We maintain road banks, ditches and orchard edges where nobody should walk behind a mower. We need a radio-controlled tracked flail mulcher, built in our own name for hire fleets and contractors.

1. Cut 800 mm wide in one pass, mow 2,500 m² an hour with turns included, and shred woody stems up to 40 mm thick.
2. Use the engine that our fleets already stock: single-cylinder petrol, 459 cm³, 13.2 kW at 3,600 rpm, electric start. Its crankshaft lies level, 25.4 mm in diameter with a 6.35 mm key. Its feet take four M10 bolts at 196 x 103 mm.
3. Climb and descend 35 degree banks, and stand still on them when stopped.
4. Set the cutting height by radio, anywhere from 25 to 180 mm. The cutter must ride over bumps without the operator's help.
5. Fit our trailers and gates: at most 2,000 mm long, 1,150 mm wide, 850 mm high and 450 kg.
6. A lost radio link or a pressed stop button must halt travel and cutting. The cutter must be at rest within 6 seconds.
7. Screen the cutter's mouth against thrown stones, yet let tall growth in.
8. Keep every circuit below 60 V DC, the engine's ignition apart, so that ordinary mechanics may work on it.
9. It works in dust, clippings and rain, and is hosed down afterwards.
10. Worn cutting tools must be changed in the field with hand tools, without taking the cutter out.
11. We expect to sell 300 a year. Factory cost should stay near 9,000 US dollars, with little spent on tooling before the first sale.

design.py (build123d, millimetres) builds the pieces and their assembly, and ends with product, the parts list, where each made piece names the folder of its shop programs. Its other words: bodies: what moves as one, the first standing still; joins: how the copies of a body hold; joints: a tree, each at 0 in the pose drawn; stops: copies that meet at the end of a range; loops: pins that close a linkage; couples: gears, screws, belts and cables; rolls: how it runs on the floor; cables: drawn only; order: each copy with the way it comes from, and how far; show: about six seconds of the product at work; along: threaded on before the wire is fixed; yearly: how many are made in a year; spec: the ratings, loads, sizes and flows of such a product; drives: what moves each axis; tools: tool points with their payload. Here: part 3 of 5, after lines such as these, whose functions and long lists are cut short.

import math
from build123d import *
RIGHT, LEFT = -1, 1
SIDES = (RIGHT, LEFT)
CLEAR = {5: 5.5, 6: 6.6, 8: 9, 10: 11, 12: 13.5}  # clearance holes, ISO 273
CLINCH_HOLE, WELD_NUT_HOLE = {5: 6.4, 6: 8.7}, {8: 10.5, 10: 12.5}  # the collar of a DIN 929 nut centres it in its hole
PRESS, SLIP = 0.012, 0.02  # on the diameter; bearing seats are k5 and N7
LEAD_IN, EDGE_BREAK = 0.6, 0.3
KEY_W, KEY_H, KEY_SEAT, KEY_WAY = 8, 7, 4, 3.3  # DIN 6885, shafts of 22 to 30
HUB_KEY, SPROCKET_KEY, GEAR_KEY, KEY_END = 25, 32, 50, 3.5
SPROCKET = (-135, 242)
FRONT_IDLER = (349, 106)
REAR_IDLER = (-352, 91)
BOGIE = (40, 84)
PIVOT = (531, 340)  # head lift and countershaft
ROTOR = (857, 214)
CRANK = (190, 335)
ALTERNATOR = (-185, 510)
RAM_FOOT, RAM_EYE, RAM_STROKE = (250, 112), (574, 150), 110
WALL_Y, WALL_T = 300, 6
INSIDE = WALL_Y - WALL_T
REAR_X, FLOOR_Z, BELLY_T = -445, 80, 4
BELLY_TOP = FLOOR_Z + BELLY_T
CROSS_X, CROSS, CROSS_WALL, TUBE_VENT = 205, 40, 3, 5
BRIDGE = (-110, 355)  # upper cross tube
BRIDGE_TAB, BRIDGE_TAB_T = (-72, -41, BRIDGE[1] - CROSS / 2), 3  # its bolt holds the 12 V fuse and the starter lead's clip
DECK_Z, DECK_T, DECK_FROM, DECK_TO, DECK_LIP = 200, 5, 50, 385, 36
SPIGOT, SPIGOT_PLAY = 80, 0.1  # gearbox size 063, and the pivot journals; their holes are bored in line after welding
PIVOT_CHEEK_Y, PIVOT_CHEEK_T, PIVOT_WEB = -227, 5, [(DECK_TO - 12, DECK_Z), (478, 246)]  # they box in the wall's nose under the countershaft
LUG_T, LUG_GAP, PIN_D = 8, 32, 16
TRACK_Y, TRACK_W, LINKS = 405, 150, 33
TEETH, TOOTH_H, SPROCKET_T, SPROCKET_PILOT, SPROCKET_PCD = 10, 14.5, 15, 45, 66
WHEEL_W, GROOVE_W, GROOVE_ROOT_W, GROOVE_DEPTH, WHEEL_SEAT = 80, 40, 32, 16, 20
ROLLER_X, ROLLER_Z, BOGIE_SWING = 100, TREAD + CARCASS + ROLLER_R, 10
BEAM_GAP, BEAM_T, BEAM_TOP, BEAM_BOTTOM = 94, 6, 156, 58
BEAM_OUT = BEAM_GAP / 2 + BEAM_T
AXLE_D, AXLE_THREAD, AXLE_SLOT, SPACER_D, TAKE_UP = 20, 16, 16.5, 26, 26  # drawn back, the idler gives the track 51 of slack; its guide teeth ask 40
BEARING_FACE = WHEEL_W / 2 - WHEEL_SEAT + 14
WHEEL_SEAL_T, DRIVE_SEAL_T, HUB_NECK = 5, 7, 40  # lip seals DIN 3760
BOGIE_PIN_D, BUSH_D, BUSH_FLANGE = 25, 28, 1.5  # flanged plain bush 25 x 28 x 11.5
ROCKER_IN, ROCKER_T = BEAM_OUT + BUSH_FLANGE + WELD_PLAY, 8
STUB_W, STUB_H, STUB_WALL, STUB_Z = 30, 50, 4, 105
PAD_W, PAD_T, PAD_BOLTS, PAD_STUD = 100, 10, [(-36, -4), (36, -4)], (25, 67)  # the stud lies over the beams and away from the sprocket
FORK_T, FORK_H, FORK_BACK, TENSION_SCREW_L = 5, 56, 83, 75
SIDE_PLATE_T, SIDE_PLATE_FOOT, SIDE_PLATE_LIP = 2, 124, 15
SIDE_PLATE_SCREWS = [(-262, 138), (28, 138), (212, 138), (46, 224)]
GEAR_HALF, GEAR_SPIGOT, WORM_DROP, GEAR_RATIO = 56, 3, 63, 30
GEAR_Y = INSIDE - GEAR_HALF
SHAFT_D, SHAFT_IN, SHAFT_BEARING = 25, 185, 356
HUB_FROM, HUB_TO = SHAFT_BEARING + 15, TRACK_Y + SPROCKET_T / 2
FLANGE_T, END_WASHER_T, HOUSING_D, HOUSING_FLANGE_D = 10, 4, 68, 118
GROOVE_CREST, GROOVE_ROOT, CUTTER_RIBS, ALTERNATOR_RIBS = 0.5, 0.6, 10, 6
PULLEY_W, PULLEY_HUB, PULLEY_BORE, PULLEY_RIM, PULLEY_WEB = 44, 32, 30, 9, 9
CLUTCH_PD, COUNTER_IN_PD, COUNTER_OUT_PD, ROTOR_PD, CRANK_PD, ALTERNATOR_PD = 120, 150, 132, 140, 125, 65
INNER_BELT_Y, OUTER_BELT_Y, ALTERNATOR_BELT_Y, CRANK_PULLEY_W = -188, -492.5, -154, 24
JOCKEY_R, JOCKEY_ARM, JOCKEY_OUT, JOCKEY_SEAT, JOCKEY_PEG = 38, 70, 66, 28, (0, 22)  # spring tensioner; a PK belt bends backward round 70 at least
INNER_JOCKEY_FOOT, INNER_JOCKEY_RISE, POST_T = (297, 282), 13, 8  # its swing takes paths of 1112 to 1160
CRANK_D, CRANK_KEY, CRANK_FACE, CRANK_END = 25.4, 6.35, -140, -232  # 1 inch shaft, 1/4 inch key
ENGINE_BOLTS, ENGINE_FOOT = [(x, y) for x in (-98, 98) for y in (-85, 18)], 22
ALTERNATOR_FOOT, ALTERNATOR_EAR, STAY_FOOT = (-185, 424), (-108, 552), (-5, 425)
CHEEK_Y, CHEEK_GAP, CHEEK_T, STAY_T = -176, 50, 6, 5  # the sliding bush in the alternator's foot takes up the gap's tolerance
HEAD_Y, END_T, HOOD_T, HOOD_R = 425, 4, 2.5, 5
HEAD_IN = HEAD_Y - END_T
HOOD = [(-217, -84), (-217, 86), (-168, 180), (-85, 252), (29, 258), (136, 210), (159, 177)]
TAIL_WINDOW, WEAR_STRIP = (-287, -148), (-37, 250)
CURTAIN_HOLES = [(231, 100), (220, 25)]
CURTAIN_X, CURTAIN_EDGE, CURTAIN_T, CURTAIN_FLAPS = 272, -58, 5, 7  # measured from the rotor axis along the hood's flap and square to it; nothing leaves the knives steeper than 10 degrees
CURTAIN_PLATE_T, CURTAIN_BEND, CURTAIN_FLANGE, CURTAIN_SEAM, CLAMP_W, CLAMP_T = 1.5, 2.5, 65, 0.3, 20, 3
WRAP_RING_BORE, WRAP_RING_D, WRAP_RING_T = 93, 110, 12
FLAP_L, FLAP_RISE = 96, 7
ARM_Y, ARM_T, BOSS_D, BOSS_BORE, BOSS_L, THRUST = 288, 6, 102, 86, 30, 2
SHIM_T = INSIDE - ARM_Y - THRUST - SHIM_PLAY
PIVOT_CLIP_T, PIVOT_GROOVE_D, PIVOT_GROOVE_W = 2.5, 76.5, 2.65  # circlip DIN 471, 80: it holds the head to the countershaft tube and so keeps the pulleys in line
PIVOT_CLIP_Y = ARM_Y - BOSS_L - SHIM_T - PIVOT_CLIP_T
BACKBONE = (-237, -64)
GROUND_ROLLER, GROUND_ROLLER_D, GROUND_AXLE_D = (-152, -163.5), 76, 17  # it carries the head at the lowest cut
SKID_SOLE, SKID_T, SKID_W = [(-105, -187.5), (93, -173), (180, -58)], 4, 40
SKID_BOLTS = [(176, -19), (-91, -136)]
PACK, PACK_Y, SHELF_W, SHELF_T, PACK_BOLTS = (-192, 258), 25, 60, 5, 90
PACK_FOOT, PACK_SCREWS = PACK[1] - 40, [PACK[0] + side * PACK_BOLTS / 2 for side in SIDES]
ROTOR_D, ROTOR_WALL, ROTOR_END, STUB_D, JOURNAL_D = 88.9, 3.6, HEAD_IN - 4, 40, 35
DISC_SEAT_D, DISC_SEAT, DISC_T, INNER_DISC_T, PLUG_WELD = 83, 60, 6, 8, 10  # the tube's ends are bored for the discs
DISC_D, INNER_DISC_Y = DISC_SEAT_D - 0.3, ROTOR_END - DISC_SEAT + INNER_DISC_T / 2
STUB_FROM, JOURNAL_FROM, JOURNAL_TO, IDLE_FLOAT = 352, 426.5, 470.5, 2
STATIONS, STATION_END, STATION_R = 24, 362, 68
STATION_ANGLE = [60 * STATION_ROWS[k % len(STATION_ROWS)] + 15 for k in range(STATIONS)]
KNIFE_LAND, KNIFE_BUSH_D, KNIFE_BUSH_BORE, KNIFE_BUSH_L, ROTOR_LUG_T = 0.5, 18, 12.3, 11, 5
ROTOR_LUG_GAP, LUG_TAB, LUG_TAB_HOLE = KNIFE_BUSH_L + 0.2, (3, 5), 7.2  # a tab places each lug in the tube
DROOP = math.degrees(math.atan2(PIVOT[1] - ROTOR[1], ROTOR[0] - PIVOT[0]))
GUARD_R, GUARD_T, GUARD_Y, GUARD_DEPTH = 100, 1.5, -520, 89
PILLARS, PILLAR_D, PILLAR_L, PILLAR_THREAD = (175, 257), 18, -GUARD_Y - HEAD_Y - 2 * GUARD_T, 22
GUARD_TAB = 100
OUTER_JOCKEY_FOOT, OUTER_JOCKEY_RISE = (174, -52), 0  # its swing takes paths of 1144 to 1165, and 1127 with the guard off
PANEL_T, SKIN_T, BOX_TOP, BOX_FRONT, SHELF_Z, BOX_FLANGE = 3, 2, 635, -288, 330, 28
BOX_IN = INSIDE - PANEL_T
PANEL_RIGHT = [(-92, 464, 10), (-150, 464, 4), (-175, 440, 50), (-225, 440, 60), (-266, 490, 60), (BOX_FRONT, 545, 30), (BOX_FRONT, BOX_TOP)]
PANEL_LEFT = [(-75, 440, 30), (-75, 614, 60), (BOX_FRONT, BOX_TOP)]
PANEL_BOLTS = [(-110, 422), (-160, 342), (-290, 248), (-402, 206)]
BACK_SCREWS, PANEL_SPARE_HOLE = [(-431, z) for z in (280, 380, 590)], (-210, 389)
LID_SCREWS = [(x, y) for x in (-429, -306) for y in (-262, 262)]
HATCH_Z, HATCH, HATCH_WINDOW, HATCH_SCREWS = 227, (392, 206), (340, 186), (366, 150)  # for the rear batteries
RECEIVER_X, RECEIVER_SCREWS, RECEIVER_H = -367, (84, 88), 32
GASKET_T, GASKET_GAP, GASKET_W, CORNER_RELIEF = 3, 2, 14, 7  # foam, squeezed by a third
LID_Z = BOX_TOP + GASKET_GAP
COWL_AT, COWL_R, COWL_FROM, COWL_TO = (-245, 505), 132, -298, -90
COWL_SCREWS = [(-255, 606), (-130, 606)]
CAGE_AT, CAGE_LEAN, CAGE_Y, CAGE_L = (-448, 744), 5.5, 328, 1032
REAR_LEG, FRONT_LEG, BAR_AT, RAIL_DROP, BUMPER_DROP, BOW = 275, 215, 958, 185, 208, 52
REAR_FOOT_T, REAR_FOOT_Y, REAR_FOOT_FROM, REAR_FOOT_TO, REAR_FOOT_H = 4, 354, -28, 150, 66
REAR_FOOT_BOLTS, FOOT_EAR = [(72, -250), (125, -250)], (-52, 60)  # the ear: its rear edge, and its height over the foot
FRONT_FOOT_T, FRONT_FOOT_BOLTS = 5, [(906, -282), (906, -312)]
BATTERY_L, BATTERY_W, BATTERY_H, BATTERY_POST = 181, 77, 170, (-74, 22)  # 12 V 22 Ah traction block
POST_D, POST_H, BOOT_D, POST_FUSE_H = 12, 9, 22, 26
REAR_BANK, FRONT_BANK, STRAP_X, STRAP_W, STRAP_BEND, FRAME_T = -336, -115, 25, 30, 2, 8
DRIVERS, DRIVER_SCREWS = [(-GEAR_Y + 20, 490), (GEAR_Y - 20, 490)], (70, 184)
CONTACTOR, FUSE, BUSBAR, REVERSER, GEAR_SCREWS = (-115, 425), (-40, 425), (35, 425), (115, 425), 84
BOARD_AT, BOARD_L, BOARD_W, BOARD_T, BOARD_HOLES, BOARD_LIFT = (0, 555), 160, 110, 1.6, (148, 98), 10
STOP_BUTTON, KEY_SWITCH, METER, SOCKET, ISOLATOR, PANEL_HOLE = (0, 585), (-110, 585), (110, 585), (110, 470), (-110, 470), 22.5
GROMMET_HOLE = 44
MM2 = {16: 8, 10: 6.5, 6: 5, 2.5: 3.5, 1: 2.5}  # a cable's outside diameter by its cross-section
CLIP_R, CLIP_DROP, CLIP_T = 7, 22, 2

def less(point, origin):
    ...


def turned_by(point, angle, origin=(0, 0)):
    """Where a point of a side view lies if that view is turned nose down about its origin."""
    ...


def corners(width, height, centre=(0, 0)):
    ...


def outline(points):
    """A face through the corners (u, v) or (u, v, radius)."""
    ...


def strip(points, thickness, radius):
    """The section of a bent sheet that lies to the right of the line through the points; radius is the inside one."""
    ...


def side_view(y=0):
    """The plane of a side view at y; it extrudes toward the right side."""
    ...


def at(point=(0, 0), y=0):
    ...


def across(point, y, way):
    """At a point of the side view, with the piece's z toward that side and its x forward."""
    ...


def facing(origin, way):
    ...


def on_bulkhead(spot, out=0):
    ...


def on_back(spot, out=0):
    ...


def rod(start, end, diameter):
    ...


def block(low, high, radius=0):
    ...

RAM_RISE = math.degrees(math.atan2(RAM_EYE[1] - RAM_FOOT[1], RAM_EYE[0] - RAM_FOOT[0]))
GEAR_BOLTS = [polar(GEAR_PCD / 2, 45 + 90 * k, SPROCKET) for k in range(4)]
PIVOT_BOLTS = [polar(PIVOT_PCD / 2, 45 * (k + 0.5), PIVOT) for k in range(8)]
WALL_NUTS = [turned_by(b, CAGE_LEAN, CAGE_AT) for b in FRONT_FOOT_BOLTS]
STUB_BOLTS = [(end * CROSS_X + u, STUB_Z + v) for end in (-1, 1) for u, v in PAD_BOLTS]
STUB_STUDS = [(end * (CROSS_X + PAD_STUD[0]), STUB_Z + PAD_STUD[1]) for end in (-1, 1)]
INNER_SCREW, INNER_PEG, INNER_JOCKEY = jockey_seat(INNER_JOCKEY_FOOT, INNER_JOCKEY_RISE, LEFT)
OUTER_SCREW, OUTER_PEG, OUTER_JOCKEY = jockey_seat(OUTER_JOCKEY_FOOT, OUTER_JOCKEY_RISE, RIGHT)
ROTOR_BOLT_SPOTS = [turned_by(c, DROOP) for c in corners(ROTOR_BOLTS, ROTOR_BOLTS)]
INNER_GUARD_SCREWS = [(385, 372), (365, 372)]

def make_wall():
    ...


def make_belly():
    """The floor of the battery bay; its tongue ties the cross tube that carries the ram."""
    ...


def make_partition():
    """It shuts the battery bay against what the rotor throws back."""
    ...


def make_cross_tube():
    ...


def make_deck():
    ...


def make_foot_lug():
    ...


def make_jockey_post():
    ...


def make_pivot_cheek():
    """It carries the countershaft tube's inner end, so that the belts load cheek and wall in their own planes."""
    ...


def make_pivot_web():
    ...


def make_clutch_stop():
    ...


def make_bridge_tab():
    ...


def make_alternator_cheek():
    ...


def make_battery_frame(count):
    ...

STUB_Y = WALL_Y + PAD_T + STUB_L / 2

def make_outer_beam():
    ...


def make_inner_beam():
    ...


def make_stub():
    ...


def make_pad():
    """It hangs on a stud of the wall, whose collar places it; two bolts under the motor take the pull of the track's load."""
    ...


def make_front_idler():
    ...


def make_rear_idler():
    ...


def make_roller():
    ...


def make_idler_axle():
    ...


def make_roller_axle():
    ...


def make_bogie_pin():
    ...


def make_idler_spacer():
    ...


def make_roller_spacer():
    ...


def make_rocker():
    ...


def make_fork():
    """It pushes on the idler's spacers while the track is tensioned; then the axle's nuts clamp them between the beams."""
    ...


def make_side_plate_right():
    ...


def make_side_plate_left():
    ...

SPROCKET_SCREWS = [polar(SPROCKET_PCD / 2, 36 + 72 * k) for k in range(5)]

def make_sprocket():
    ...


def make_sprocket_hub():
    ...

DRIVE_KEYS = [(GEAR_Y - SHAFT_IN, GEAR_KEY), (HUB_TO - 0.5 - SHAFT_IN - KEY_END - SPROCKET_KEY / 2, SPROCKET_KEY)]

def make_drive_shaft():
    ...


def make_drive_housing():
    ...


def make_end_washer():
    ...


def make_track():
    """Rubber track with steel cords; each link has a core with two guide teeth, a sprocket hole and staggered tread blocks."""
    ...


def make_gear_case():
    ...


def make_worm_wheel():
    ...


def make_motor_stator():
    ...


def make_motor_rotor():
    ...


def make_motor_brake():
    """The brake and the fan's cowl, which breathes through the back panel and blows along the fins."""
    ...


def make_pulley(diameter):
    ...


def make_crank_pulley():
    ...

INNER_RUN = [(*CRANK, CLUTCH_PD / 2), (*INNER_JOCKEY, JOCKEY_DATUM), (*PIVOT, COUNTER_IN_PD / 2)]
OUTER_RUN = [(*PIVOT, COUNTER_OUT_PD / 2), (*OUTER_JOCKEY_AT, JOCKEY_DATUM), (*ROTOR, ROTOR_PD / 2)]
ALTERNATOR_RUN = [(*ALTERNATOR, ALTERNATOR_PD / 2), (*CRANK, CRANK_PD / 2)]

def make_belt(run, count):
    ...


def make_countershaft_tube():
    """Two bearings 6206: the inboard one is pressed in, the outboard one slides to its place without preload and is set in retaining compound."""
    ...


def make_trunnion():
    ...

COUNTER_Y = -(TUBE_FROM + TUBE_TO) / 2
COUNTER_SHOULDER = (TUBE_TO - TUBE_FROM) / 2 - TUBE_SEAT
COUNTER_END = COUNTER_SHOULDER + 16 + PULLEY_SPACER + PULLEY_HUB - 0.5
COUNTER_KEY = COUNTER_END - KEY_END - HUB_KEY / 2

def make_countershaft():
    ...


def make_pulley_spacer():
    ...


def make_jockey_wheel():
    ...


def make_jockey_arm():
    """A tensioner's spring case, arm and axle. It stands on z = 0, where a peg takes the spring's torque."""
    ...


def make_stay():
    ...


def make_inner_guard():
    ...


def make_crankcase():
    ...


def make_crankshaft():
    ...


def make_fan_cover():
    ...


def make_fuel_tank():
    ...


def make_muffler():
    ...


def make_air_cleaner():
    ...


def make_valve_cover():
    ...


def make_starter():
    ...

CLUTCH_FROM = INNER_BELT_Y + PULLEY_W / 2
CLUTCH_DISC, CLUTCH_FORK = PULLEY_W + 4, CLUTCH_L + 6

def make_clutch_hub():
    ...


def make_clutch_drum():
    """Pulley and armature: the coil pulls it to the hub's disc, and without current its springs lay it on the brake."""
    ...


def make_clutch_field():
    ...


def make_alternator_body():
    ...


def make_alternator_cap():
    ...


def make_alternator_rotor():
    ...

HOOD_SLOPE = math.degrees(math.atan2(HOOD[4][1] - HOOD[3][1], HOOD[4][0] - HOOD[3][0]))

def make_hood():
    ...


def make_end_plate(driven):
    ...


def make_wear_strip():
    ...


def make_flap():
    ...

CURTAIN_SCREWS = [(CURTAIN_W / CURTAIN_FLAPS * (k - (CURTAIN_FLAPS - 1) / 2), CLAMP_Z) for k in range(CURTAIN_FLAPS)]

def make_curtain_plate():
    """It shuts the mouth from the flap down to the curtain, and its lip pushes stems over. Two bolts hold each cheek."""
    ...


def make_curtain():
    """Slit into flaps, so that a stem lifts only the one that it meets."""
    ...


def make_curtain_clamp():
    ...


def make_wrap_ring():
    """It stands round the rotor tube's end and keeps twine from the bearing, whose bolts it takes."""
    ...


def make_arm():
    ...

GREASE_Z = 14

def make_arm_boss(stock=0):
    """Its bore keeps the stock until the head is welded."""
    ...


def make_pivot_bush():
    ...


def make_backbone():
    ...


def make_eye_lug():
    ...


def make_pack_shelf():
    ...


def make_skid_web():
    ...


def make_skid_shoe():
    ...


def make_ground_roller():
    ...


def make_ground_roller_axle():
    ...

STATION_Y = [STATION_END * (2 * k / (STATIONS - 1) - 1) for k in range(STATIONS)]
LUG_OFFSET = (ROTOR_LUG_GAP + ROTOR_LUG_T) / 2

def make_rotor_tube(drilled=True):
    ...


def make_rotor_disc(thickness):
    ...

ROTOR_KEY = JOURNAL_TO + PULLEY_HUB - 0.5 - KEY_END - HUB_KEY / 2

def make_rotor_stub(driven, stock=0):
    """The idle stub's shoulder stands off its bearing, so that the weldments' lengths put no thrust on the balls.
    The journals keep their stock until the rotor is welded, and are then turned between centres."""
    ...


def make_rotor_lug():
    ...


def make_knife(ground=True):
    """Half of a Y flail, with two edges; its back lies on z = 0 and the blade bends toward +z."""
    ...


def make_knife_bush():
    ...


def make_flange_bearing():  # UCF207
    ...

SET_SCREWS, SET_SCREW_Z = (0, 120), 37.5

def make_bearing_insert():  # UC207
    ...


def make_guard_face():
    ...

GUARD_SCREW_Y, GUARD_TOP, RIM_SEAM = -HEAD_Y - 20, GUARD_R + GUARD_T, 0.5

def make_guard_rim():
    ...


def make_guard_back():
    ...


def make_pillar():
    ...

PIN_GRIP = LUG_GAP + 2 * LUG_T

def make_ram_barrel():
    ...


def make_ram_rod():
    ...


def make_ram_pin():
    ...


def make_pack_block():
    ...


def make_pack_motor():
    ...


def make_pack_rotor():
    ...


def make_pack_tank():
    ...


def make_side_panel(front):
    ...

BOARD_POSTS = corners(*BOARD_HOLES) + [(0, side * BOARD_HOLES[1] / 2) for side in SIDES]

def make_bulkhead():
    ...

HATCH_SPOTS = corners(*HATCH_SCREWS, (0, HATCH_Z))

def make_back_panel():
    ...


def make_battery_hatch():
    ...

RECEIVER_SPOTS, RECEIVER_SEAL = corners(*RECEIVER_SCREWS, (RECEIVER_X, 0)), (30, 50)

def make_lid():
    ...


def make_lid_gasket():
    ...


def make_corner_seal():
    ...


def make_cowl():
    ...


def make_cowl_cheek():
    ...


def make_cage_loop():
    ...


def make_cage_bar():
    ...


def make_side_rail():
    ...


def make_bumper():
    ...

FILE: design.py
def make_rear_foot_right():
    top, low = -REAR_LEG, -REAR_LEG - REAR_FOOT_H
    with BuildPart() as foot:
        with BuildSketch(Plane.YZ.offset(REAR_FOOT_FROM)):
            add(strip([(-REAR_FOOT_Y, low), (-REAR_FOOT_Y, top), (-INSIDE - REAR_FOOT_T, top), (-INSIDE - REAR_FOOT_T, top + 44)], REAR_FOOT_T, 4))
        extrude(amount=REAR_FOOT_TO - REAR_FOOT_FROM)
        with BuildSketch(side_view()):
            add(outline([(REAR_FOOT_FROM, low, 48), (REAR_FOOT_TO, low), (REAR_FOOT_TO, top + 44, 12), (REAR_FOOT_FROM, top + 44, 12)]))
            with Locations(REAR_FOOT_BOLTS):
                Circle(CLEAR[8] / 2, mode=Mode.SUBTRACT)
        extrude(amount=REAR_FOOT_Y, mode=Mode.INTERSECT)
        with BuildSketch(side_view(-REAR_FOOT_Y)):
            (rear, rise), front, root = FOOT_EAR, REAR_FOOT_FROM - REAR_FOOT_T, top - 4 * REAR_FOOT_T
            add(outline([(rear, top + rise, 6), (rear, low, 60), (REAR_FOOT_TO, low), (REAR_FOOT_TO, root), (front, root), (front, top + rise, 6)]))
        extrude(amount=-REAR_FOOT_T)
        add(rod((0, -CAGE_Y, top), (0, -CAGE_Y, top - REAR_FOOT_T), 8), mode=Mode.SUBTRACT)  # vents the loop
    return foot.part


def make_rear_foot_left():
    return mirror(make_rear_foot_right(), about=Plane.XZ)


def make_foot_cap():
    with BuildPart() as cap:
        with BuildSketch(Plane.YZ):
            RectangleRounded(REAR_FOOT_Y - INSIDE - 8, REAR_FOOT_H, 6)
        extrude(amount=REAR_FOOT_T)
    return cap.part

def make_front_foot_right():
    top, rear, front = -FRONT_LEG, FRONT_FOOT_BOLTS[0][0] - 18, CAGE_L + 24
    with BuildPart() as foot:
        with BuildSketch(Plane.YZ.offset(rear)):
            add(strip([(-REAR_FOOT_Y, top), (-WALL_Y, top), (-WALL_Y, top - 120)], FRONT_FOOT_T, 5))
        extrude(amount=front - rear)
        with BuildSketch(side_view()):
            add(outline([(rear, top), (rear, top - 114, 10), (rear + 46, top - 114, 10), (rear + 66, top - 27, 40), (front, top - 27, 4), (front, top)]))
            with Locations(FRONT_FOOT_BOLTS):
                Circle(CLEAR[8] / 2, mode=Mode.SUBTRACT)
        extrude(amount=REAR_FOOT_Y, mode=Mode.INTERSECT)
    return foot.part


def make_front_foot_left():
    return mirror(make_front_foot_right(), about=Plane.XZ)


# Electrics; units on the bulkhead and the back panel stand on z = 0, with y up

STUD_H, UNIT_H, DRIVER_H = 10, 44, 48
UNIT_STUDS = [(-14, -16), (14, -16), (-14, 16), (14, 16)]
STUDS = {CONTACTOR: UNIT_STUDS, FUSE: UNIT_STUDS + [(-14, 0), (14, 0)], BUSBAR: UNIT_STUDS + [(0, 0)], REVERSER: UNIT_STUDS + [(0, 0)]}
DRIVER_STUDS, DRIVER_SOCKET = [(u, -62) for u in (-36, -18, 0, 18, 36)], (22, 64)


def make_battery():
    with BuildPart() as battery:
        Box(BATTERY_L, BATTERY_W, BATTERY_H, align=(Align.CENTER, Align.CENTER, Align.MIN))
        fillet(battery.edges().filter_by(Axis.Z), 4)
        add([rod((BATTERY_POST[0], side * BATTERY_POST[1], BATTERY_H), (BATTERY_POST[0], side * BATTERY_POST[1], BATTERY_H + POST_H), POST_D) for side in SIDES])
    return battery.part


def make_boot(*ways):
    """A rubber cap on a battery's post, with a hole for each cable."""
    with BuildPart() as boot:
        Cylinder(BOOT_D / 2, POST_H + 5, align=(Align.CENTER, Align.CENTER, Align.MIN))
        fillet(boot.edges().sort_by(Axis.Z)[-1], 3)
        add([rod((0, 0, 0), (0, 0, POST_H + 1), POST_D - 0.4)] + [rod((0, 0, POST_H / 2), (way * BOOT_D, 0, POST_H / 2), MM2[16]) for way in ways], mode=Mode.SUBTRACT)
    return boot.part


def make_post_fuse():
    with BuildPart() as fuse:
        add(block((-13, -13, 0), (13, 13, POST_FUSE_H), 2))
        add(rod((0, 0, 0), (0, 0, POST_H), POST_D), mode=Mode.SUBTRACT)
    return fuse.part


def make_driver():
    with BuildPart() as driver:
        with BuildSketch():
            RectangleRounded(100, 200, 6)
            with Locations(corners(*DRIVER_SCREWS)):
                Circle(CLEAR[5] / 2, mode=Mode.SUBTRACT)
        extrude(amount=4)
        add(block((-50, -80, 0), (50, 80, DRIVER_H)))
        add([block((u - 1.5, -35, DRIVER_H), (u + 1.5, 45, DRIVER_H + 8)) for u in range(-44, 45, 11)])
        add([rod((u, v, DRIVER_H), (u, v, DRIVER_H + STUD_H), 9) for u, v in DRIVER_STUDS])
        with Locations([(side * DRIVER_SOCKET[0], DRIVER_SOCKET[1], DRIVER_H) for side in SIDES]):  # keyed sockets
            Box(26, 16, 2 * STUD_H)
    return driver.part


def make_switchgear(width, height, studs, round_body=False):
    with BuildPart() as unit:
        with BuildSketch():
            RectangleRounded(28, GEAR_SCREWS + 16, 6)
            with Locations([(0, side * GEAR_SCREWS / 2) for side in SIDES]):
                Circle(CLEAR[5] / 2, mode=Mode.SUBTRACT)
        extrude(amount=4)
        with BuildSketch():
            Circle(width / 2) if round_body else RectangleRounded(width, 66, 5)
        extrude(amount=height)
        add([rod((u, v, height), (u, v, height + STUD_H), 9) for u, v in studs])
    return unit.part


def make_panel_device(head_d, head_h, neck_h=0, lever=0, poles=1):
    """A device for a 22 mm panel hole, IEC 60947-5-1."""
    with BuildPart() as device:
        add([rod((0, 0, -36), (0, 0, 0), 22), rod((0, 0, 0), (0, 0, 4), 30), rod((0, 0, 0), (0, 0, 4 + neck_h), 20), rod((0, 0, 4 + neck_h), (0, 0, 4 + neck_h + head_h), head_d)])
        fillet(device.edges().sort_by(Axis.Z)[-1], min(head_h / 2, 5))
        if lever:
            add(block((-lever / 2, -3, 4 + head_h), (lever / 2, 3, 22 + head_h), 2))
        add([rod((u, 0, -36), (u, 0, -42), 6) for u in (-6, 6)] + [rod((0, v, -36), (0, v, -42), 4) for v in (-8, 8) if poles > 1])
    return device.part


def make_ring_nut():
    with BuildPart() as nut:
        with BuildSketch():
            RegularPolygon(13.5, 6, major_radius=False)
            Circle(11, mode=Mode.SUBTRACT)
        extrude(amount=6)
    return nut.part


def make_receiver():
    with BuildPart() as receiver:
        Box(150, 116, RECEIVER_H, align=(Align.CENTER, Align.CENTER, Align.MIN))
        fillet(receiver.edges().filter_by(Axis.Z), 10)
        chamfer(receiver.edges().group_by(Axis.Z)[-1], 3)
        with BuildSketch(Plane.XY.offset(RECEIVER_H - 10)):  # the cover's seam
            Rectangle(152, 118)
            RectangleRounded(148, 114, 9, mode=Mode.SUBTRACT)
        extrude(amount=1, mode=Mode.SUBTRACT)
        add([rod((x - RECEIVER_X, y, 0), (x - RECEIVER_X, y, RECEIVER_H), CLEAR[5]) for x, y in RECEIVER_SPOTS], mode=Mode.SUBTRACT)
        add(make_ring(RECEIVER_SEAL[0] - 4, RECEIVER_SEAL[1] + 4, GASKET_GAP), mode=Mode.SUBTRACT)
    return receiver.part


def make_control_board():
    with BuildPart() as board:
        with BuildSketch():
            RectangleRounded(BOARD_L, BOARD_W, 3)
            with Locations(BOARD_POSTS):
                Circle(1.6, mode=Mode.SUBTRACT)
        extrude(amount=BOARD_T)
    return board.part


def make_grommet(ports):
    """A closed membrane, pierced for each cable, which it grips."""
    hole = GROMMET_HOLE / 2
    with BuildPart() as grommet:
        with BuildSketch(Plane.XZ):
            add(outline([(0, 0), (hole - 4, 0), (hole - 4, -2.5, 1), (hole + 1.5, -2.5), (hole + 1.5, 0), (hole, 0), (hole, SKIN_T), (hole + 4, SKIN_T), (hole + 4, SKIN_T + 3, 1),
                         (0, SKIN_T + 3)]))
        revolve(axis=Axis.Z)
        add([rod((u, v, 0), (u, v, SKIN_T + 3), d) for u, v, d in ports], mode=Mode.SUBTRACT)
    return grommet.part


def make_cable_clip(bore):
    with BuildPart() as clip:
        add([block((-7.5, -CLIP_DROP, 0), (7.5, 7.5, CLIP_T)), rod((-7.5, -CLIP_DROP, CLIP_R), (7.5, -CLIP_DROP, CLIP_R), 2 * CLIP_R - 0.2)])
        add([rod((0, 0, 0), (0, 0, CLIP_T), CLEAR[6]), rod((-7.5, -CLIP_DROP, CLIP_R), (7.5, -CLIP_DROP, CLIP_R), bore)], mode=Mode.SUBTRACT)
    return clip.part


LINE_FUSE_LEADS = [(u, 50, 12) for u in (-5, 5)]


def make_line_fuse():
    with BuildPart() as holder:
        add([block((-8, -8, 0), (8, 20, CLIP_T)), block((-10, 14, 0), (10, 50, 24), 2), block((-8, 18, 20), (8, 46, 40), 3)])  # tab, body and cap
        add(rod((0, 0, 0), (0, 0, CLIP_T), CLEAR[6]), mode=Mode.SUBTRACT)
    return holder.part


# Standard parts

HEXAGON = {6: (10, 4), 8: (13, 5.3), 10: (16, 6.4), 12: (18, 7.5), 16: (24, 10)}  # across flats, head height
NUT = {6: (5.2, 7), 8: (6.8, 9.2), 10: (8.4, 11.4), 12: (10.8, 14.4), 16: (14.8, 19.6)}  # height, and with the nylon insert
WASHER = {8: (8.4, 16, 1.6), 10: (10.5, 20, 2), 16: (17, 30, 3)}  # bore, outside, thickness
WELD_NUT = {8: (14, 6.5), 10: (17, 8)}  # across flats, height


def make_hex_bolt(d, length):
    flats, height = HEXAGON[d]
    with BuildPart() as bolt:
        with BuildSketch():
            RegularPolygon(flats / 2, 6, major_radius=False)
        extrude(amount=height)
        add(rod((0, 0, 0), (0, 0, -length), d))
    return bolt.part


def make_socket_screw(d, length, head_d, head_h, dome=0.0):
    with BuildPart() as screw:
        add(rod((0, 0, 0), (0, 0, head_h), head_d))
        fillet(screw.edges().sort_by(Axis.Z)[-1], dome or d / 10)
        with BuildSketch(Plane.XY.offset(head_h)):
            RegularPolygon(head_d / 4, 6)
        extrude(amount=-head_h / 2, mode=Mode.SUBTRACT)
        add(rod((0, 0, 0), (0, 0, -length), d))
    return screw.part


def make_nut(d, height, collar=0.0):
    flats = HEXAGON[d][0]
    with BuildPart() as nut:
        with BuildSketch():
            RegularPolygon(flats / 2, 6, major_radius=False)
        extrude(amount=height)
        add(rod((0, 0, 0), (0, 0, collar or height), 0.9 * flats))
        add(rod((0, 0, 0), (0, 0, collar or height), d), mode=Mode.SUBTRACT)
    return nut.part


def make_ring(bore, outside, height):
    with BuildPart() as ring:
        with BuildSketch():
            Circle(outside / 2)
            Circle(bore / 2, mode=Mode.SUBTRACT)
        extrude(amount=height)
    return ring.part


def make_weld_nut(d):
    flats, height = WELD_NUT[d]
    with BuildPart() as nut:
        with BuildSketch():
            RegularPolygon(flats / 2, 6, major_radius=False)
        extrude(amount=height)
        add(rod((0, 0, 0), (0, 0, -1), WELD_NUT_HOLE[d] - 0.1))
        add(rod((0, 0, -1), (0, 0, height), d), mode=Mode.SUBTRACT)
    return nut.part


def make_stud(d, length, collar=0.0):
    with BuildPart() as screw:
        add([rod((0, 0, 0), (0, 0, length), d)] + ([rod((0, 0, 0), (0, 0, 3), collar)] if collar else []))
    return screw.part


def make_lip_seal(shaft, outside, width):
    """Its open side lies on z = 0, toward the grease."""
    lip, case = shaft / 2, outside / 2
    with BuildPart() as seal:
        with BuildSketch(Plane.XZ):
            add(outline([(case, 0), (case, width), (lip + 0.5, width), (lip + 1, width - 1.5), (lip, 1.5), (lip + 1, 0.5), (lip + 2.5, 0.5), (lip + 2.5, width - 2), (case - 2, width - 2),
                         (case - 2, 0)]))
        revolve(axis=Axis.Z)
    return seal.part


def make_clinch_nut(d, body_d, height):
    with BuildPart() as nut:
        add([rod((0, 0, 0), (0, 0, height), body_d), rod((0, 0, 0), (0, 0, -0.9), CLINCH_HOLE[d])])
        add(rod((0, 0, -1), (0, 0, height), d), mode=Mode.SUBTRACT)
    return nut.part


def make_set_screw():
    with BuildPart() as screw:
        Cylinder(4, 6, align=(Align.CENTER, Align.CENTER, Align.MAX))
        with BuildSketch():
            RegularPolygon(2, 6, major_radius=False)
        extrude(amount=-2.3, mode=Mode.SUBTRACT)
    return screw.part


def make_key(length):
    with BuildPart() as key:
        with BuildSketch(Plane.YZ):
            SlotOverall(length, KEY_W, rotation=90)
        extrude(amount=KEY_H)
    return key.part


def make_clip(bore, outside, thickness, gap):
    with BuildPart() as clip:
        add(make_ring(bore, outside, thickness))
        add(block((0, -gap / 2, 0), (outside, gap / 2, thickness)), mode=Mode.SUBTRACT)
    return clip.part


def make_plain_bush():
    with BuildPart() as bush:
        add([rod((0, 0, 0), (0, 0, BUSH_FLANGE), 35), rod((0, 0, 0), (0, 0, -10), BUSH_D + 0.04)])
        add(rod((0, 0, -10), (0, 0, BUSH_FLANGE), BOGIE_PIN_D), mode=Mode.SUBTRACT)
    return bush.part


def make_grease_nipple():
    with BuildPart() as nipple:
        with BuildSketch():
            RegularPolygon(3.5, 6, major_radius=False)
        extrude(amount=4)
        add([rod((0, 0, -5.5), (0, 0, 0), 6), rod((0, 0, 0), (0, 0, 8), 4)])
        with Locations((0, 0, 8)):
            Sphere(3.25)
    return nipple.part


# Where the copies stand; the right side comes first

HEAD = at(ROTOR)
CURTAIN = HEAD * Rot(0, -FLAP_RISE, 0)
GUARD = Location((PIVOT[0], 0, PIVOT[1]), (0, DROOP, 0))
CAGE = Location((CAGE_AT[0], 0, CAGE_AT[1]), (0, CAGE_LEAN, 0))
RAM = Location((RAM_FOOT[0], 0, RAM_FOOT[1]), (0, -RAM_RISE, 0))
PACK_AT = HEAD * at(PACK, PACK_Y)
ROLLERS = [(BOGIE[0] + u, ROLLER_Z) for u in (-ROLLER_X, ROLLER_X)]
WHEELS = [(spot, side) for spots in ([FRONT_IDLER], [REAR_IDLER], ROLLERS) for side in SIDES for spot in spots]
IDLERS, BOGIE_ROLLERS = WHEELS[:4], WHEELS[4:]
BOGIES = [(BOGIE, side) for side in SIDES]
AXLE_ENDS = [(IDLERS, BEAM_OUT), (BOGIE_ROLLERS + BOGIES, ROCKER_IN + ROCKER_T)]
STATION_AT = [across(ROTOR, y, LEFT) * Rot(0, 0, angle) * Pos(STATION_R, 0, 0) for y, angle in zip(STATION_Y, STATION_ANGLE)]
KNIFE_BOLTS = [p * Rot(180 * (y > 0), 0, 0) for p, y in zip(STATION_AT, STATION_Y)]  # heads inboard, so that each draws out
BANKS = [(at((REAR_BANK, BELLY_TOP)), 4), (at((FRONT_BANK, BELLY_TOP)) * Rot(0, 0, 90), 1)]
BATTERIES = [bank * Pos(0, (k - (count - 1) / 2) * BATTERY_W, 0) for bank, count in BANKS for k in range(count)]
POSTS = {(k, pole): p * Pos(BATTERY_POST[0], pole * BATTERY_POST[1], BATTERY_H) for k, p in enumerate(BATTERIES, 1) for pole in SIDES}  # plus is on the block's left
BOOTS = [POSTS[1, -1] * Rot(0, 0, 45)] + [POSTS[k + (pole < 0), pole] * Rot(0, 0, 90 * pole) for k in (1, 2, 3) for pole in (1, -1)]
POST_Y = INNER_BELT_Y - JOCKEY_OUT
JOCKEYS = [across(INNER_SCREW, POST_Y, LEFT) * Rot(0, 0, -INNER_JOCKEY_RISE), GUARD * across(OUTER_SCREW, OUTER_BELT_Y + JOCKEY_OUT, RIGHT) * Rot(0, 0, 180 - OUTER_JOCKEY_RISE)]
JOCKEY_SEATS = [across(INNER_SCREW, POST_Y - POST_T, RIGHT), GUARD * across(OUTER_SCREW, -HEAD_IN, LEFT)]
WEB_RISE = math.degrees(math.atan2(*less(*PIVOT_WEB[::-1])[::-1]))
LEAD_CLIP = Pos(BRIDGE_TAB) * Pos(0, 0, -BRIDGE_TAB_T) * Rot(180, 0, 0)
SHAFT_ENDS = [(SPROCKET, -HUB_TO, RIGHT), (SPROCKET, HUB_TO, LEFT), (CRANK, CRANK_END, RIGHT), (PIVOT, COUNTER_Y + COUNTER_END + 0.5, LEFT),
              (PIVOT, COUNTER_Y - COUNTER_END - 0.5, RIGHT), (ROTOR, -JOURNAL_TO - PULLEY_HUB, RIGHT)]
ROTOR_BEARINGS = [HEAD * Rot(0, DROOP, 0) * across((0, 0), side * HEAD_Y, side) for side in SIDES]
BOSSES = [across(PIVOT, side * (ARM_Y - BOSS_L), side) for side in SIDES]
PANEL_NUTS = PANEL_BOLTS + [turned_by(b, CAGE_LEAN, CAGE_AT) for b in REAR_FOOT_BOLTS]
PANEL_DEVICES = (STOP_BUTTON, KEY_SWITCH, ISOLATOR, METER, SOCKET)
UP, DOWN, FORE, AFT = (0, 0, 1), (0, 0, -1), (1, 0, 0), (-1, 0, 0)
FLIP = Rot(180, 0, 0)


def both_ends(wheels, offset):
    """Two places on each axle, facing away from the track's middle."""
    return [across(spot, side * TRACK_Y + way * offset, way) for spot, side in wheels for way in SIDES]


def centred(wheels):
    return [across(spot, side * TRACK_Y, side) for spot, side in wheels]


def each_side(spots, y, way=1):
    return [across(spot, side * y, side * way) for side in SIDES for spot in spots]


def plates(y, spot=(0, 0)):
    return [at(spot, side * y) for side in SIDES]


def copies(piece, places):
    return [place * piece for place in places]


if __name__ == "__main__":
    assembly = Compound(children=[
        *copies(make_wall(), plates(WALL_Y - WALL_T / 2)),  # Wall
        at() * make_belly(),  # Belly-1
        at() * make_partition(),  # Partition-1
        *copies(make_cross_tube(), [at((-CROSS_X, BELLY_TOP + CROSS / 2)), at((CROSS_X, BELLY_TOP + CROSS / 2)), at(BRIDGE)]),  # Cross tube
        at((0, DECK_Z)) * make_deck(),  # Deck-1
        at(y=PIVOT_CHEEK_Y) * make_pivot_cheek(),  # Pivot cheek-1
        at(PIVOT_WEB[0], -INSIDE) * Rot(0, -WEB_RISE, 0) * make_pivot_web(),  # Pivot web-1
        at((CRANK[0], DECK_Z), CLUTCH_FROM - CLUTCH_FORK) * make_clutch_stop(),  # Clutch stop-1
        *copies(make_foot_lug(), plates((LUG_GAP + LUG_T) / 2, RAM_FOOT)),  # Foot lug
        *copies(make_weld_nut(8), each_side(WALL_NUTS, INSIDE, -1) + [HEAD * facing((x, PACK_Y, PACK_FOOT - SHELF_T), DOWN) for x in PACK_SCREWS]),  # Weld nut
        at(y=POST_Y - POST_T / 2) * make_jockey_post(),  # Jockey post-1
        Pos(BRIDGE_TAB) * make_bridge_tab(),  # Bridge tab-1
        *copies(make_alternator_cheek(), [at(y=CHEEK_Y + CHEEK_T / 2), at(y=CHEEK_Y - CHEEK_GAP - CHEEK_T / 2)]),  # Alternator cheek
        BANKS[0][0] * make_battery_frame(4),  # Rear battery frame-1
        BANKS[1][0] * make_battery_frame(1),  # Front battery frame-1
        *copies(make_outer_beam(), plates(TRACK_Y + BEAM_OUT - BEAM_T / 2)),  # Outer beam
        *copies(make_weld_nut(8), each_side(SIDE_PLATE_SCREWS, TRACK_Y + BEAM_GAP / 2, -1)),  # Beam nut
        *copies(make_inner_beam(), plates(TRACK_Y - BEAM_OUT + BEAM_T / 2)),  # Inner beam
        *copies(make_stub(), [at((x, STUB_Z), side * STUB_Y) * Rot(0, 0, 90 - 90 * side) for side in SIDES for x in (-CROSS_X, CROSS_X)]),  # Stub
        *copies(make_pad(), [at((end * CROSS_X, STUB_Z), side * (WALL_Y + PAD_T / 2)) * Rot(0, 0, 90 - 90 * end) for side in SIDES for end in (-1, 1)]),  # Pad
        *copies(make_hex_bolt(10, 16), each_side(STUB_BOLTS, INSIDE, -1)),  # Pad bolt
        *copies(make_stud(10, 30, 11.5), each_side(STUB_STUDS, WALL_Y)),  # Pad stud
        *copies(make_ring(*WASHER[10]), each_side(STUB_STUDS, WALL_Y + PAD_T)),  # Pad washer
        *copies(make_nut(10, *NUT[10]), each_side(STUB_STUDS, WALL_Y + PAD_T + WASHER[10][2])),  # Pad nut
        *copies(make_front_idler(), centred(WHEELS[:2])),  # Front idler
        *copies(make_rear_idler(), centred(WHEELS[2:4])),  # Rear idler
        *copies(make_roller(), centred(BOGIE_ROLLERS)),  # Roller
        *copies(make_ring(29.2, 47, 14), both_ends(WHEELS, BEARING_FACE - 14)),  # Wheel bearing outer
        *copies(make_ring(20, 28.6, 14), both_ends(WHEELS, BEARING_FACE - 14)),  # Wheel bearing inner
        *copies(make_lip_seal(SPACER_D, 47, WHEEL_SEAL_T), both_ends(WHEELS, WHEEL_W / 2 - WHEEL_SEAL_T - LEAD_IN / 2)),  # Wheel seal
        *copies(make_idler_axle(), centred(IDLERS)),  # Idler axle
        *copies(make_roller_axle(), centred(BOGIE_ROLLERS)),  # Roller axle
        *copies(make_bogie_pin(), centred(BOGIES)),  # Bogie pin
        *copies(make_idler_spacer(), both_ends(IDLERS, BEARING_FACE)),  # Idler spacer
        *copies(make_roller_spacer(), both_ends(BOGIE_ROLLERS, BEARING_FACE)),  # Roller spacer
        *copies(make_plain_bush(), both_ends(BOGIES, BEAM_OUT)),  # Bogie bush
        *copies(make_rocker(), [at(BOGIE, side * TRACK_Y + way * (ROCKER_IN + ROCKER_T / 2)) for side in SIDES for way in SIDES]),  # Rocker
        *copies(make_ring(*WASHER[16]), [p for wheels, y in AXLE_ENDS for p in both_ends(wheels, y)]),  # Axle washer
        *copies(make_nut(16, *NUT[16]), [p for wheels, y in AXLE_ENDS for p in both_ends(wheels, y + WASHER[16][2])]),  # Axle nut
        *copies(make_fork(), plates(TRACK_Y, FRONT_IDLER)),  # Fork
        *copies(make_stud(12, TENSION_SCREW_L), [facing((FRONT_IDLER[0] - FORK_BACK - 1, side * TRACK_Y, FRONT_IDLER[1]), AFT) for side in SIDES]),  # Tension screw
        *copies(make_nut(12, *NUT[12]), [facing((CROSS_X + STUB_W / 2, side * TRACK_Y, FRONT_IDLER[1]), FORE) for side in SIDES]),  # Tension nut
        *copies(make_gear_case(), plates(GEAR_Y, SPROCKET)),  # Gear case
        *copies(make_worm_wheel(), each_side([SPROCKET], GEAR_Y)),  # Worm wheel
        *copies(make_motor_stator(), plates(GEAR_Y, less(SPROCKET, (0, WORM_DROP)))),  # Motor stator
        *copies(make_motor_rotor(), plates(GEAR_Y, less(SPROCKET, (0, WORM_DROP)))),  # Motor rotor
        *copies(make_motor_brake(), plates(GEAR_Y, less(SPROCKET, (0, WORM_DROP)))),  # Motor brake
        *copies(make_drive_housing(), each_side([SPROCKET], WALL_Y)),  # Drive housing
        *copies(make_socket_screw(8, 30, 13, 8), each_side(GEAR_BOLTS, WALL_Y + FLANGE_T)),  # Gearbox screw
        *copies(make_drive_shaft(), each_side([SPROCKET], SHAFT_IN)),  # Drive shaft
        *copies(make_ring(34.2, 52, 15), each_side([SPROCKET], SHAFT_BEARING)),  # Drive bearing outer
        *copies(make_ring(25, 33.6, 15), each_side([SPROCKET], SHAFT_BEARING)),  # Drive bearing inner
        *copies(make_clip(46, 55, 2, 10), each_side([SPROCKET], HUB_FROM)),  # Circlip
        *copies(make_lip_seal(HUB_NECK, 52, DRIVE_SEAL_T), each_side([SPROCKET], HUB_FROM + 4)),  # Drive seal
        *copies(make_key(GEAR_KEY), [p * Pos(SHAFT_D / 2 - KEY_SEAT, 0, DRIVE_KEYS[0][0]) for p in each_side([SPROCKET], SHAFT_IN)]),  # Gearbox key
        *copies(make_key(SPROCKET_KEY), [p * Pos(SHAFT_D / 2 - KEY_SEAT, 0, DRIVE_KEYS[1][0]) for p in each_side([SPROCKET], SHAFT_IN)]),  # Sprocket key
        *copies(make_key(HUB_KEY), [across(spot, y, RIGHT) * Pos(PULLEY_BORE / 2 - KEY_SEAT, 0, 0)
                                    for spot, y in ((PIVOT, COUNTER_Y + COUNTER_KEY), (PIVOT, COUNTER_Y - COUNTER_KEY), (ROTOR, -ROTOR_KEY))]),  # Hub key
        *copies(make_sprocket_hub(), each_side([SPROCKET], HUB_FROM)),  # Sprocket hub
        *copies(make_sprocket(), each_side([SPROCKET], HUB_TO - SPROCKET_T)),  # Sprocket
        *copies(make_socket_screw(10, 25, 16, 10), [p * Pos(*spot) for p in each_side([SPROCKET], HUB_TO) for spot in SPROCKET_SCREWS]),  # Sprocket screw
        *copies(make_end_washer(), [across(*end) for end in SHAFT_ENDS]),  # End washer
        *copies(make_hex_bolt(10, 25), [across(*end) * Pos(0, 0, END_WASHER_T) for end in SHAFT_ENDS]),  # End screw
        *copies(make_track(), plates(TRACK_Y)),  # Track
        at(y=-TRACK_Y - BEAM_OUT) * make_side_plate_right(),  # Right side plate-1
        at(y=TRACK_Y + BEAM_OUT) * make_side_plate_left(),  # Left side plate-1
        *copies(make_ring(*WASHER[8]), each_side(SIDE_PLATE_SCREWS, TRACK_Y + BEAM_OUT + SIDE_PLATE_T)),  # Side plate washer
        *copies(make_socket_screw(8, 16, 13, 8), each_side(SIDE_PLATE_SCREWS, TRACK_Y + BEAM_OUT + SIDE_PLATE_T + WASHER[8][2])),  # Side plate screw
        at(CRANK) * make_crankcase(),  # Crankcase-1
        at(CRANK) * make_crankshaft(),  # Crankshaft-1
        at(CRANK) * make_fan_cover(),  # Fan cover-1
        at(CRANK) * make_fuel_tank(),  # Fuel tank-1
        at(CRANK) * make_muffler(),  # Muffler-1
        at(CRANK) * make_air_cleaner(),  # Air cleaner-1
        at(CRANK) * make_valve_cover(),  # Valve cover-1
        at(CRANK) * make_starter(),  # Starter-1
        *copies(make_hex_bolt(10, 45), [facing((CRANK[0] + x, y, DECK_Z - DECK_T), DOWN) for x, y in ENGINE_BOLTS]),  # Engine bolt
        *copies(make_nut(10, *NUT[10]), [Pos(CRANK[0] + x, y, DECK_Z + ENGINE_FOOT) for x, y in ENGINE_BOLTS]),  # Engine nut
        across(CRANK, CRANK_FACE - 2, RIGHT) * make_crank_pulley(),  # Crank pulley-1
        across(CRANK, CLUTCH_FROM, RIGHT) * make_clutch_hub(),  # Clutch hub-1
        across(CRANK, CLUTCH_FROM, RIGHT) * make_clutch_drum(),  # Clutch drum-1
        across(CRANK, CLUTCH_FROM, RIGHT) * make_clutch_field(),  # Clutch field-1
        at(ALTERNATOR) * make_alternator_body(),  # Alternator body-1
        at(ALTERNATOR) * make_alternator_cap(),  # Alternator cap-1
        at(ALTERNATOR) * make_alternator_rotor(),  # Alternator rotor-1
        across(ALTERNATOR_FOOT, CHEEK_Y + CHEEK_T, LEFT) * make_hex_bolt(10, 80),  # Alternator bolt-1
        at(STAY_FOOT, CHEEK_Y) * Rot(0, -math.degrees(math.atan2(*less(ALTERNATOR_EAR, STAY_FOOT)[::-1])), 0) * make_stay(),  # Stay-1
        across(ALTERNATOR_EAR, CHEEK_Y, LEFT) * make_ring(*WASHER[8]),  # Ear washer-1
        across(ALTERNATOR_EAR, CHEEK_Y + WASHER[8][2], LEFT) * make_hex_bolt(8, 25),  # Ear bolt-1
        across(STAY_FOOT, CHEEK_Y + CHEEK_T, LEFT) * make_hex_bolt(8, 25),  # Stay bolt-1
        across(STAY_FOOT, CHEEK_Y - STAY_T, RIGHT) * make_nut(8, *NUT[8]),  # Stay nut-1
        at(y=ALTERNATOR_BELT_Y) * make_belt(ALTERNATOR_RUN, ALTERNATOR_RIBS),  # Alternator belt-1
        across(PIVOT, -WALL_Y, RIGHT) * make_countershaft_tube(),  # Countershaft tube-1
        across(PIVOT, WALL_Y, LEFT) * make_trunnion(),  # Trunnion-1
        *copies(make_socket_screw(6, 16, 10, 6), each_side(PIVOT_BOLTS, WALL_Y + FLANGE_T)),  # Pivot screw
        across(PIVOT, COUNTER_Y, RIGHT) * make_countershaft(),  # Countershaft-1
        *copies(make_ring(40.6, 62, 16), [across(PIVOT, COUNTER_Y + way * COUNTER_SHOULDER, way) for way in (LEFT, RIGHT)]),  # Counter bearing outer
        *copies(make_ring(30, 40, 16), [across(PIVOT, COUNTER_Y + way * COUNTER_SHOULDER, way) for way in (LEFT, RIGHT)]),  # Counter bearing inner
        *copies(make_pulley_spacer(), [across(PIVOT, COUNTER_Y + way * (COUNTER_SHOULDER + 16), way) for way in (LEFT, RIGHT)]),  # Pulley spacer

        across(PIVOT, INNER_BELT_Y - PULLEY_W / 2, LEFT) * make_pulley(COUNTER_IN_PD),  # Inner pulley-1
        across(PIVOT, -JOURNAL_TO, RIGHT) * make_pulley(COUNTER_OUT_PD),  # Outer pulley-1
        across(ROTOR, -JOURNAL_TO, RIGHT) * make_pulley(ROTOR_PD),  # Rotor pulley-1
        at(y=INNER_BELT_Y) * make_belt(INNER_RUN, CUTTER_RIBS),  # Engine belt-1
        at(y=OUTER_BELT_Y) * make_belt(OUTER_RUN, CUTTER_RIBS),  # Rotor belt-1
        *copies(make_jockey_wheel(), [p * Pos(JOCKEY_ARM, 0, JOCKEY_OUT) for p in JOCKEYS]),  # Jockey wheel
        *copies(make_jockey_arm(), JOCKEYS),  # Jockey arm
        *copies(make_socket_screw(10, 45, 16, 10), [p * Pos(0, 0, JOCKEY_SEAT) for p in JOCKEYS]),  # Jockey bolt
        *copies(make_weld_nut(10), JOCKEY_SEATS),  # Jockey nut
        at() * make_inner_guard(),  # Inner guard-1
        HEAD * make_hood(),  # Hood-1
        HEAD * at(y=END_T / 2 - HEAD_Y) * make_end_plate(True),  # Right end plate-1
        HEAD * at(y=HEAD_Y - END_T / 2) * make_end_plate(False),  # Left end plate-1
        HEAD * at(WEAR_STRIP) * Rot(0, -HOOD_SLOPE, 0) * make_wear_strip(),  # Wear strip-1
        HEAD * at(HOOD[-1]) * Rot(0, -FLAP_RISE, 0) * make_flap(),  # Flap-1
        CURTAIN * make_curtain_plate(),  # Curtain plate-1
        CURTAIN * at((CURTAIN_X, 0)) * make_curtain(),  # Curtain-1
        CURTAIN * at((CURTAIN_X + CURTAIN_T, 0)) * make_curtain_clamp(),  # Curtain clamp-1
        *copies(make_socket_screw(6, 20, 10.5, 3.3, 2.5), [CURTAIN * facing((CURTAIN_X + CURTAIN_T + CLAMP_T, *spot), FORE) for spot in CURTAIN_SCREWS]),  # Curtain screw
        *copies(make_nut(6, *NUT[6]), [CURTAIN * facing((CURTAIN_X - CURTAIN_PLATE_T, *spot), AFT) for spot in CURTAIN_SCREWS]),  # Curtain nut
        *copies(make_socket_screw(10, 20, 17.5, 5.5, 4.5), [HEAD * p for p in each_side(CURTAIN_HOLES, HEAD_Y)]),  # Cheek screw
        *copies(make_nut(10, *NUT[10]), [HEAD * p for p in each_side(CURTAIN_HOLES, HEAD_IN - CURTAIN_PLATE_T, -1)]),  # Cheek nut
        HEAD * at(BACKBONE) * make_backbone(),  # Backbone-1
        *copies(make_arm(), plates(ARM_Y - ARM_T / 2, ROTOR)),  # Arm
        *copies(make_arm_boss(), BOSSES),  # Arm boss
        *copies(make_pivot_bush(), BOSSES),  # Pivot bush
        *copies(make_ring(SPIGOT, 100, SHIM_T), each_side([PIVOT], INSIDE, -1) + [across(PIVOT, BOSS_L - ARM_Y, LEFT)]),  # Pivot shim
        across(PIVOT, -PIVOT_CLIP_Y, RIGHT) * Rot(0, 0, 90) * make_clip(PIVOT_GROOVE_D, 92, PIVOT_CLIP_T, 10),  # Pivot clip-1
        *copies(make_grease_nipple(), [p * facing((-BOSS_D / 2, 0, GREASE_Z), AFT) for p in BOSSES]),  # Grease nipple
        *copies(make_eye_lug(), [p * Rot(0, 180, 0) for p in plates((LUG_GAP + LUG_T) / 2, RAM_EYE)]),  # Eye lug
        HEAD * at(y=PACK_Y) * make_pack_shelf(),  # Pack shelf-1
        PACK_AT * make_pack_block(),  # Pump block-1
        PACK_AT * make_pack_motor(),  # Pump motor-1
        PACK_AT * make_pack_rotor(),  # Pump rotor-1
        PACK_AT * make_pack_tank(),  # Oil tank-1
        *copies(make_socket_screw(8, 25, 13, 8), [HEAD * at((x, PACK_FOOT + 12), PACK_Y) for x in PACK_SCREWS]),  # Pack screw
        RAM * make_ram_barrel(),  # Ram barrel-1
        RAM * make_ram_rod(),  # Ram rod-1
        *copies(make_ram_pin(), [across(spot, -PIN_GRIP / 2, RIGHT) for spot in (RAM_FOOT, RAM_EYE)]),  # Ram pin
        *copies(make_clip(12, 23, 1.3, 10), [across(spot, PIN_GRIP / 2 + 0.5, LEFT) * Rot(0, 0, turn) for spot, turn in ((RAM_FOOT, 180), (RAM_EYE, 0))]),  # Pin clip
        *copies(make_skid_web(), plates(HEAD_IN - SKID_T / 2, ROTOR)),  # Skid web
        *copies(make_skid_shoe(), plates(HEAD_IN - SKID_T / 2, ROTOR)),  # Skid shoe
        *copies(make_weld_nut(10), [HEAD * p for p in each_side(SKID_BOLTS, HEAD_IN - SKID_T, -1)]),  # Skid nut
        *copies(make_ring(*WASHER[10]), [HEAD * p for p in each_side(SKID_BOLTS, HEAD_Y)]),  # Skid washer
        *copies(make_hex_bolt(10, 20), [HEAD * p for p in each_side(SKID_BOLTS, HEAD_Y + WASHER[10][2])]),  # Skid bolt
        across(ALTERNATOR_FOOT, CHEEK_Y - CHEEK_GAP - CHEEK_T, RIGHT) * make_nut(10, *NUT[10]),  # Alternator nut-1
        HEAD * across(GROUND_ROLLER, 0, LEFT) * make_ground_roller(),  # Ground roller-1
        HEAD * across(GROUND_ROLLER, 0, LEFT) * make_ground_roller_axle(),  # Ground roller axle-1
        *copies(make_hex_bolt(10, 25), [HEAD * p for p in each_side([GROUND_ROLLER], HEAD_Y)]),  # Roller bolt
        across(ROTOR, 0, LEFT) * make_rotor_tube(),  # Rotor tube-1
        across(ROTOR, -STUB_FROM, RIGHT) * make_rotor_stub(True),  # Drive stub-1
        across(ROTOR, STUB_FROM, LEFT) * make_rotor_stub(False),  # Idle stub-1
        *copies(make_rotor_disc(DISC_T), each_side([ROTOR], ROTOR_END - 2 - DISC_T)),  # End disc
        *copies(make_rotor_disc(INNER_DISC_T), each_side([ROTOR], INNER_DISC_Y - INNER_DISC_T / 2)),  # Inner disc
        *copies(make_rotor_lug(), [p * Pos(0, 0, way * LUG_OFFSET) for p in STATION_AT for way in SIDES]),  # Rotor lug
        *copies(make_knife(), [p * turn for p in STATION_AT for turn in (Pos(), FLIP)]),  # Knife
        *copies(make_knife_bush(), [p * Pos(0, 0, -KNIFE_BUSH_L / 2) for p in STATION_AT]),  # Knife bush
        *copies(make_hex_bolt(12, 40), [p * Pos(0, 0, ROTOR_LUG_GAP / 2 + ROTOR_LUG_T) for p in KNIFE_BOLTS]),  # Knife bolt
        *copies(make_nut(12, *NUT[12]), [p * FLIP * Pos(0, 0, ROTOR_LUG_GAP / 2 + ROTOR_LUG_T) for p in KNIFE_BOLTS]),  # Knife nut
        *copies(make_flange_bearing(), ROTOR_BEARINGS),  # Flange bearing
        *copies(make_bearing_insert(), ROTOR_BEARINGS),  # Bearing insert
        *copies(make_set_screw(), [p * Rot(0, 0, a) * facing(((JOURNAL_D - SLIP) / 2 + 6, 0, SET_SCREW_Z), FORE) for p in ROTOR_BEARINGS for a in SET_SCREWS]),  # Set screw
        *copies(make_hex_bolt(12, 30), [HEAD * p for p in each_side(ROTOR_BOLT_SPOTS, HEAD_Y + 15)]),  # Bearing bolt
        *copies(make_wrap_ring(), [p * Pos(0, 0, -END_T - WRAP_RING_T) for p in ROTOR_BEARINGS]),  # Wrap ring
        GUARD * at(y=-HEAD_Y) * make_guard_back(),  # Guard back-1
        GUARD * at(y=GUARD_Y + GUARD_T) * make_guard_face(),  # Guard face-1
        GUARD * at(y=GUARD_Y + GUARD_T) * make_guard_rim(),  # Guard rim-1
        *copies(make_pillar(), [GUARD * across((u, 0), -HEAD_Y - GUARD_T, RIGHT) for u in PILLARS]),  # Pillar
        *copies(make_hex_bolt(10, 25), [GUARD * across((u, 0), -HEAD_IN, LEFT) for u in PILLARS]),  # Pillar bolt
        *copies(make_ring(*WASHER[10]), [GUARD * across((u, 0), GUARD_Y, RIGHT) for u in PILLARS]),  # Guard washer
        *copies(make_socket_screw(10, 20, 16, 10), [GUARD * across((u, 0), GUARD_Y - WASHER[10][2], RIGHT) for u in PILLARS]),  # Guard screw
        at(y=PANEL_T / 2 - INSIDE) * make_side_panel(PANEL_RIGHT),  # Right panel-1
        at(y=INSIDE - PANEL_T / 2) * make_side_panel(PANEL_LEFT),  # Left panel-1
        *copies(make_weld_nut(8), each_side(PANEL_NUTS, BOX_IN, -1)),  # Panel nut
        *copies(make_socket_screw(8, 20, 13, 8), each_side(PANEL_BOLTS, WALL_Y)),  # Panel screw
        at() * make_bulkhead(),  # Bulkhead-1
        at() * make_back_panel(),  # Back panel-1
        on_back((0, HATCH_Z)) * make_battery_hatch(),  # Battery hatch-1
        at((0, LID_Z)) * make_lid(),  # Lid-1
        at((0, LID_Z)) * make_lid_gasket(),  # Lid gasket-1
        *copies(make_corner_seal(), plates(BOX_IN - CORNER_RELIEF / 2, (REAR_X - SKIN_T, BOX_TOP))),  # Corner seal
        at() * make_cowl(),  # Cowl-1
        at(y=COWL_FROM) * make_cowl_cheek(),  # Cowl cheek-1
        *copies(make_clinch_nut(6, 11, 4), each_side(BACK_SCREWS, BOX_IN - SKIN_T, -1) + [facing((x, y, BOX_TOP - SKIN_T), DOWN) for x, y in LID_SCREWS]
                + [facing((BOX_FRONT + SKIN_T, y, z), FORE) for y, z in COWL_SCREWS] + [across(spot, SKIN_T - INSIDE, LEFT) for spot in INNER_GUARD_SCREWS]
                + [GUARD * facing((GUARD_TAB, GUARD_SCREW_Y, GUARD_R - GUARD_T), DOWN)] + [on_back(spot, -SKIN_T) * FLIP for spot in HATCH_SPOTS]),  # Clinch nut M6
        *copies(make_socket_screw(6, 12, 10.5, 3.3, 2.5), each_side(BACK_SCREWS, INSIDE) + [on_back(spot, SKIN_T) for spot in HATCH_SPOTS]),  # Back screw
        *copies(make_socket_screw(6, 12, 10, 6), [Pos(x, y, LID_Z + SKIN_T) for x, y in LID_SCREWS] + [on_bulkhead(spot) for spot in COWL_SCREWS]
                + [GUARD * Pos(GUARD_TAB, GUARD_SCREW_Y, GUARD_TOP)]),  # Cover screw
        *copies(make_socket_screw(6, 16, 10.5, 3.3, 2.5), [across(spot, -WALL_Y, RIGHT) for spot in INNER_GUARD_SCREWS]),  # Inner guard screw
        *copies(make_cage_loop(), [CAGE * p for p in plates(CAGE_Y)]),  # Cage loop
        CAGE * Location((BAR_AT, -CAGE_Y, 0), (0, 90, 0)) * Rot(0, 0, 90) * make_cage_bar(),  # Cage bar-1
        *copies(make_side_rail(), [CAGE * Pos(0, -CAGE_Y, -RAIL_DROP) * FLIP, CAGE * Pos(0, CAGE_Y, -RAIL_DROP)]),  # Side rail
        CAGE * Location((0, -CAGE_Y, -BUMPER_DROP), (0, 0, 90)) * make_bumper(),  # Bumper-1
        CAGE * make_rear_foot_right(),  # Right rear foot-1
        CAGE * make_rear_foot_left(),  # Left rear foot-1
        *copies(make_foot_cap(), [CAGE * p for p in plates((REAR_FOOT_Y + INSIDE + 8) / 2, (REAR_FOOT_TO, -REAR_LEG - REAR_FOOT_H / 2))]),  # Foot cap
        CAGE * make_front_foot_right(),  # Right front foot-1
        CAGE * make_front_foot_left(),  # Left front foot-1
        *copies(make_hex_bolt(8, 16), [CAGE * p for p in each_side(REAR_FOOT_BOLTS, INSIDE + REAR_FOOT_T)]),  # Rear foot bolt
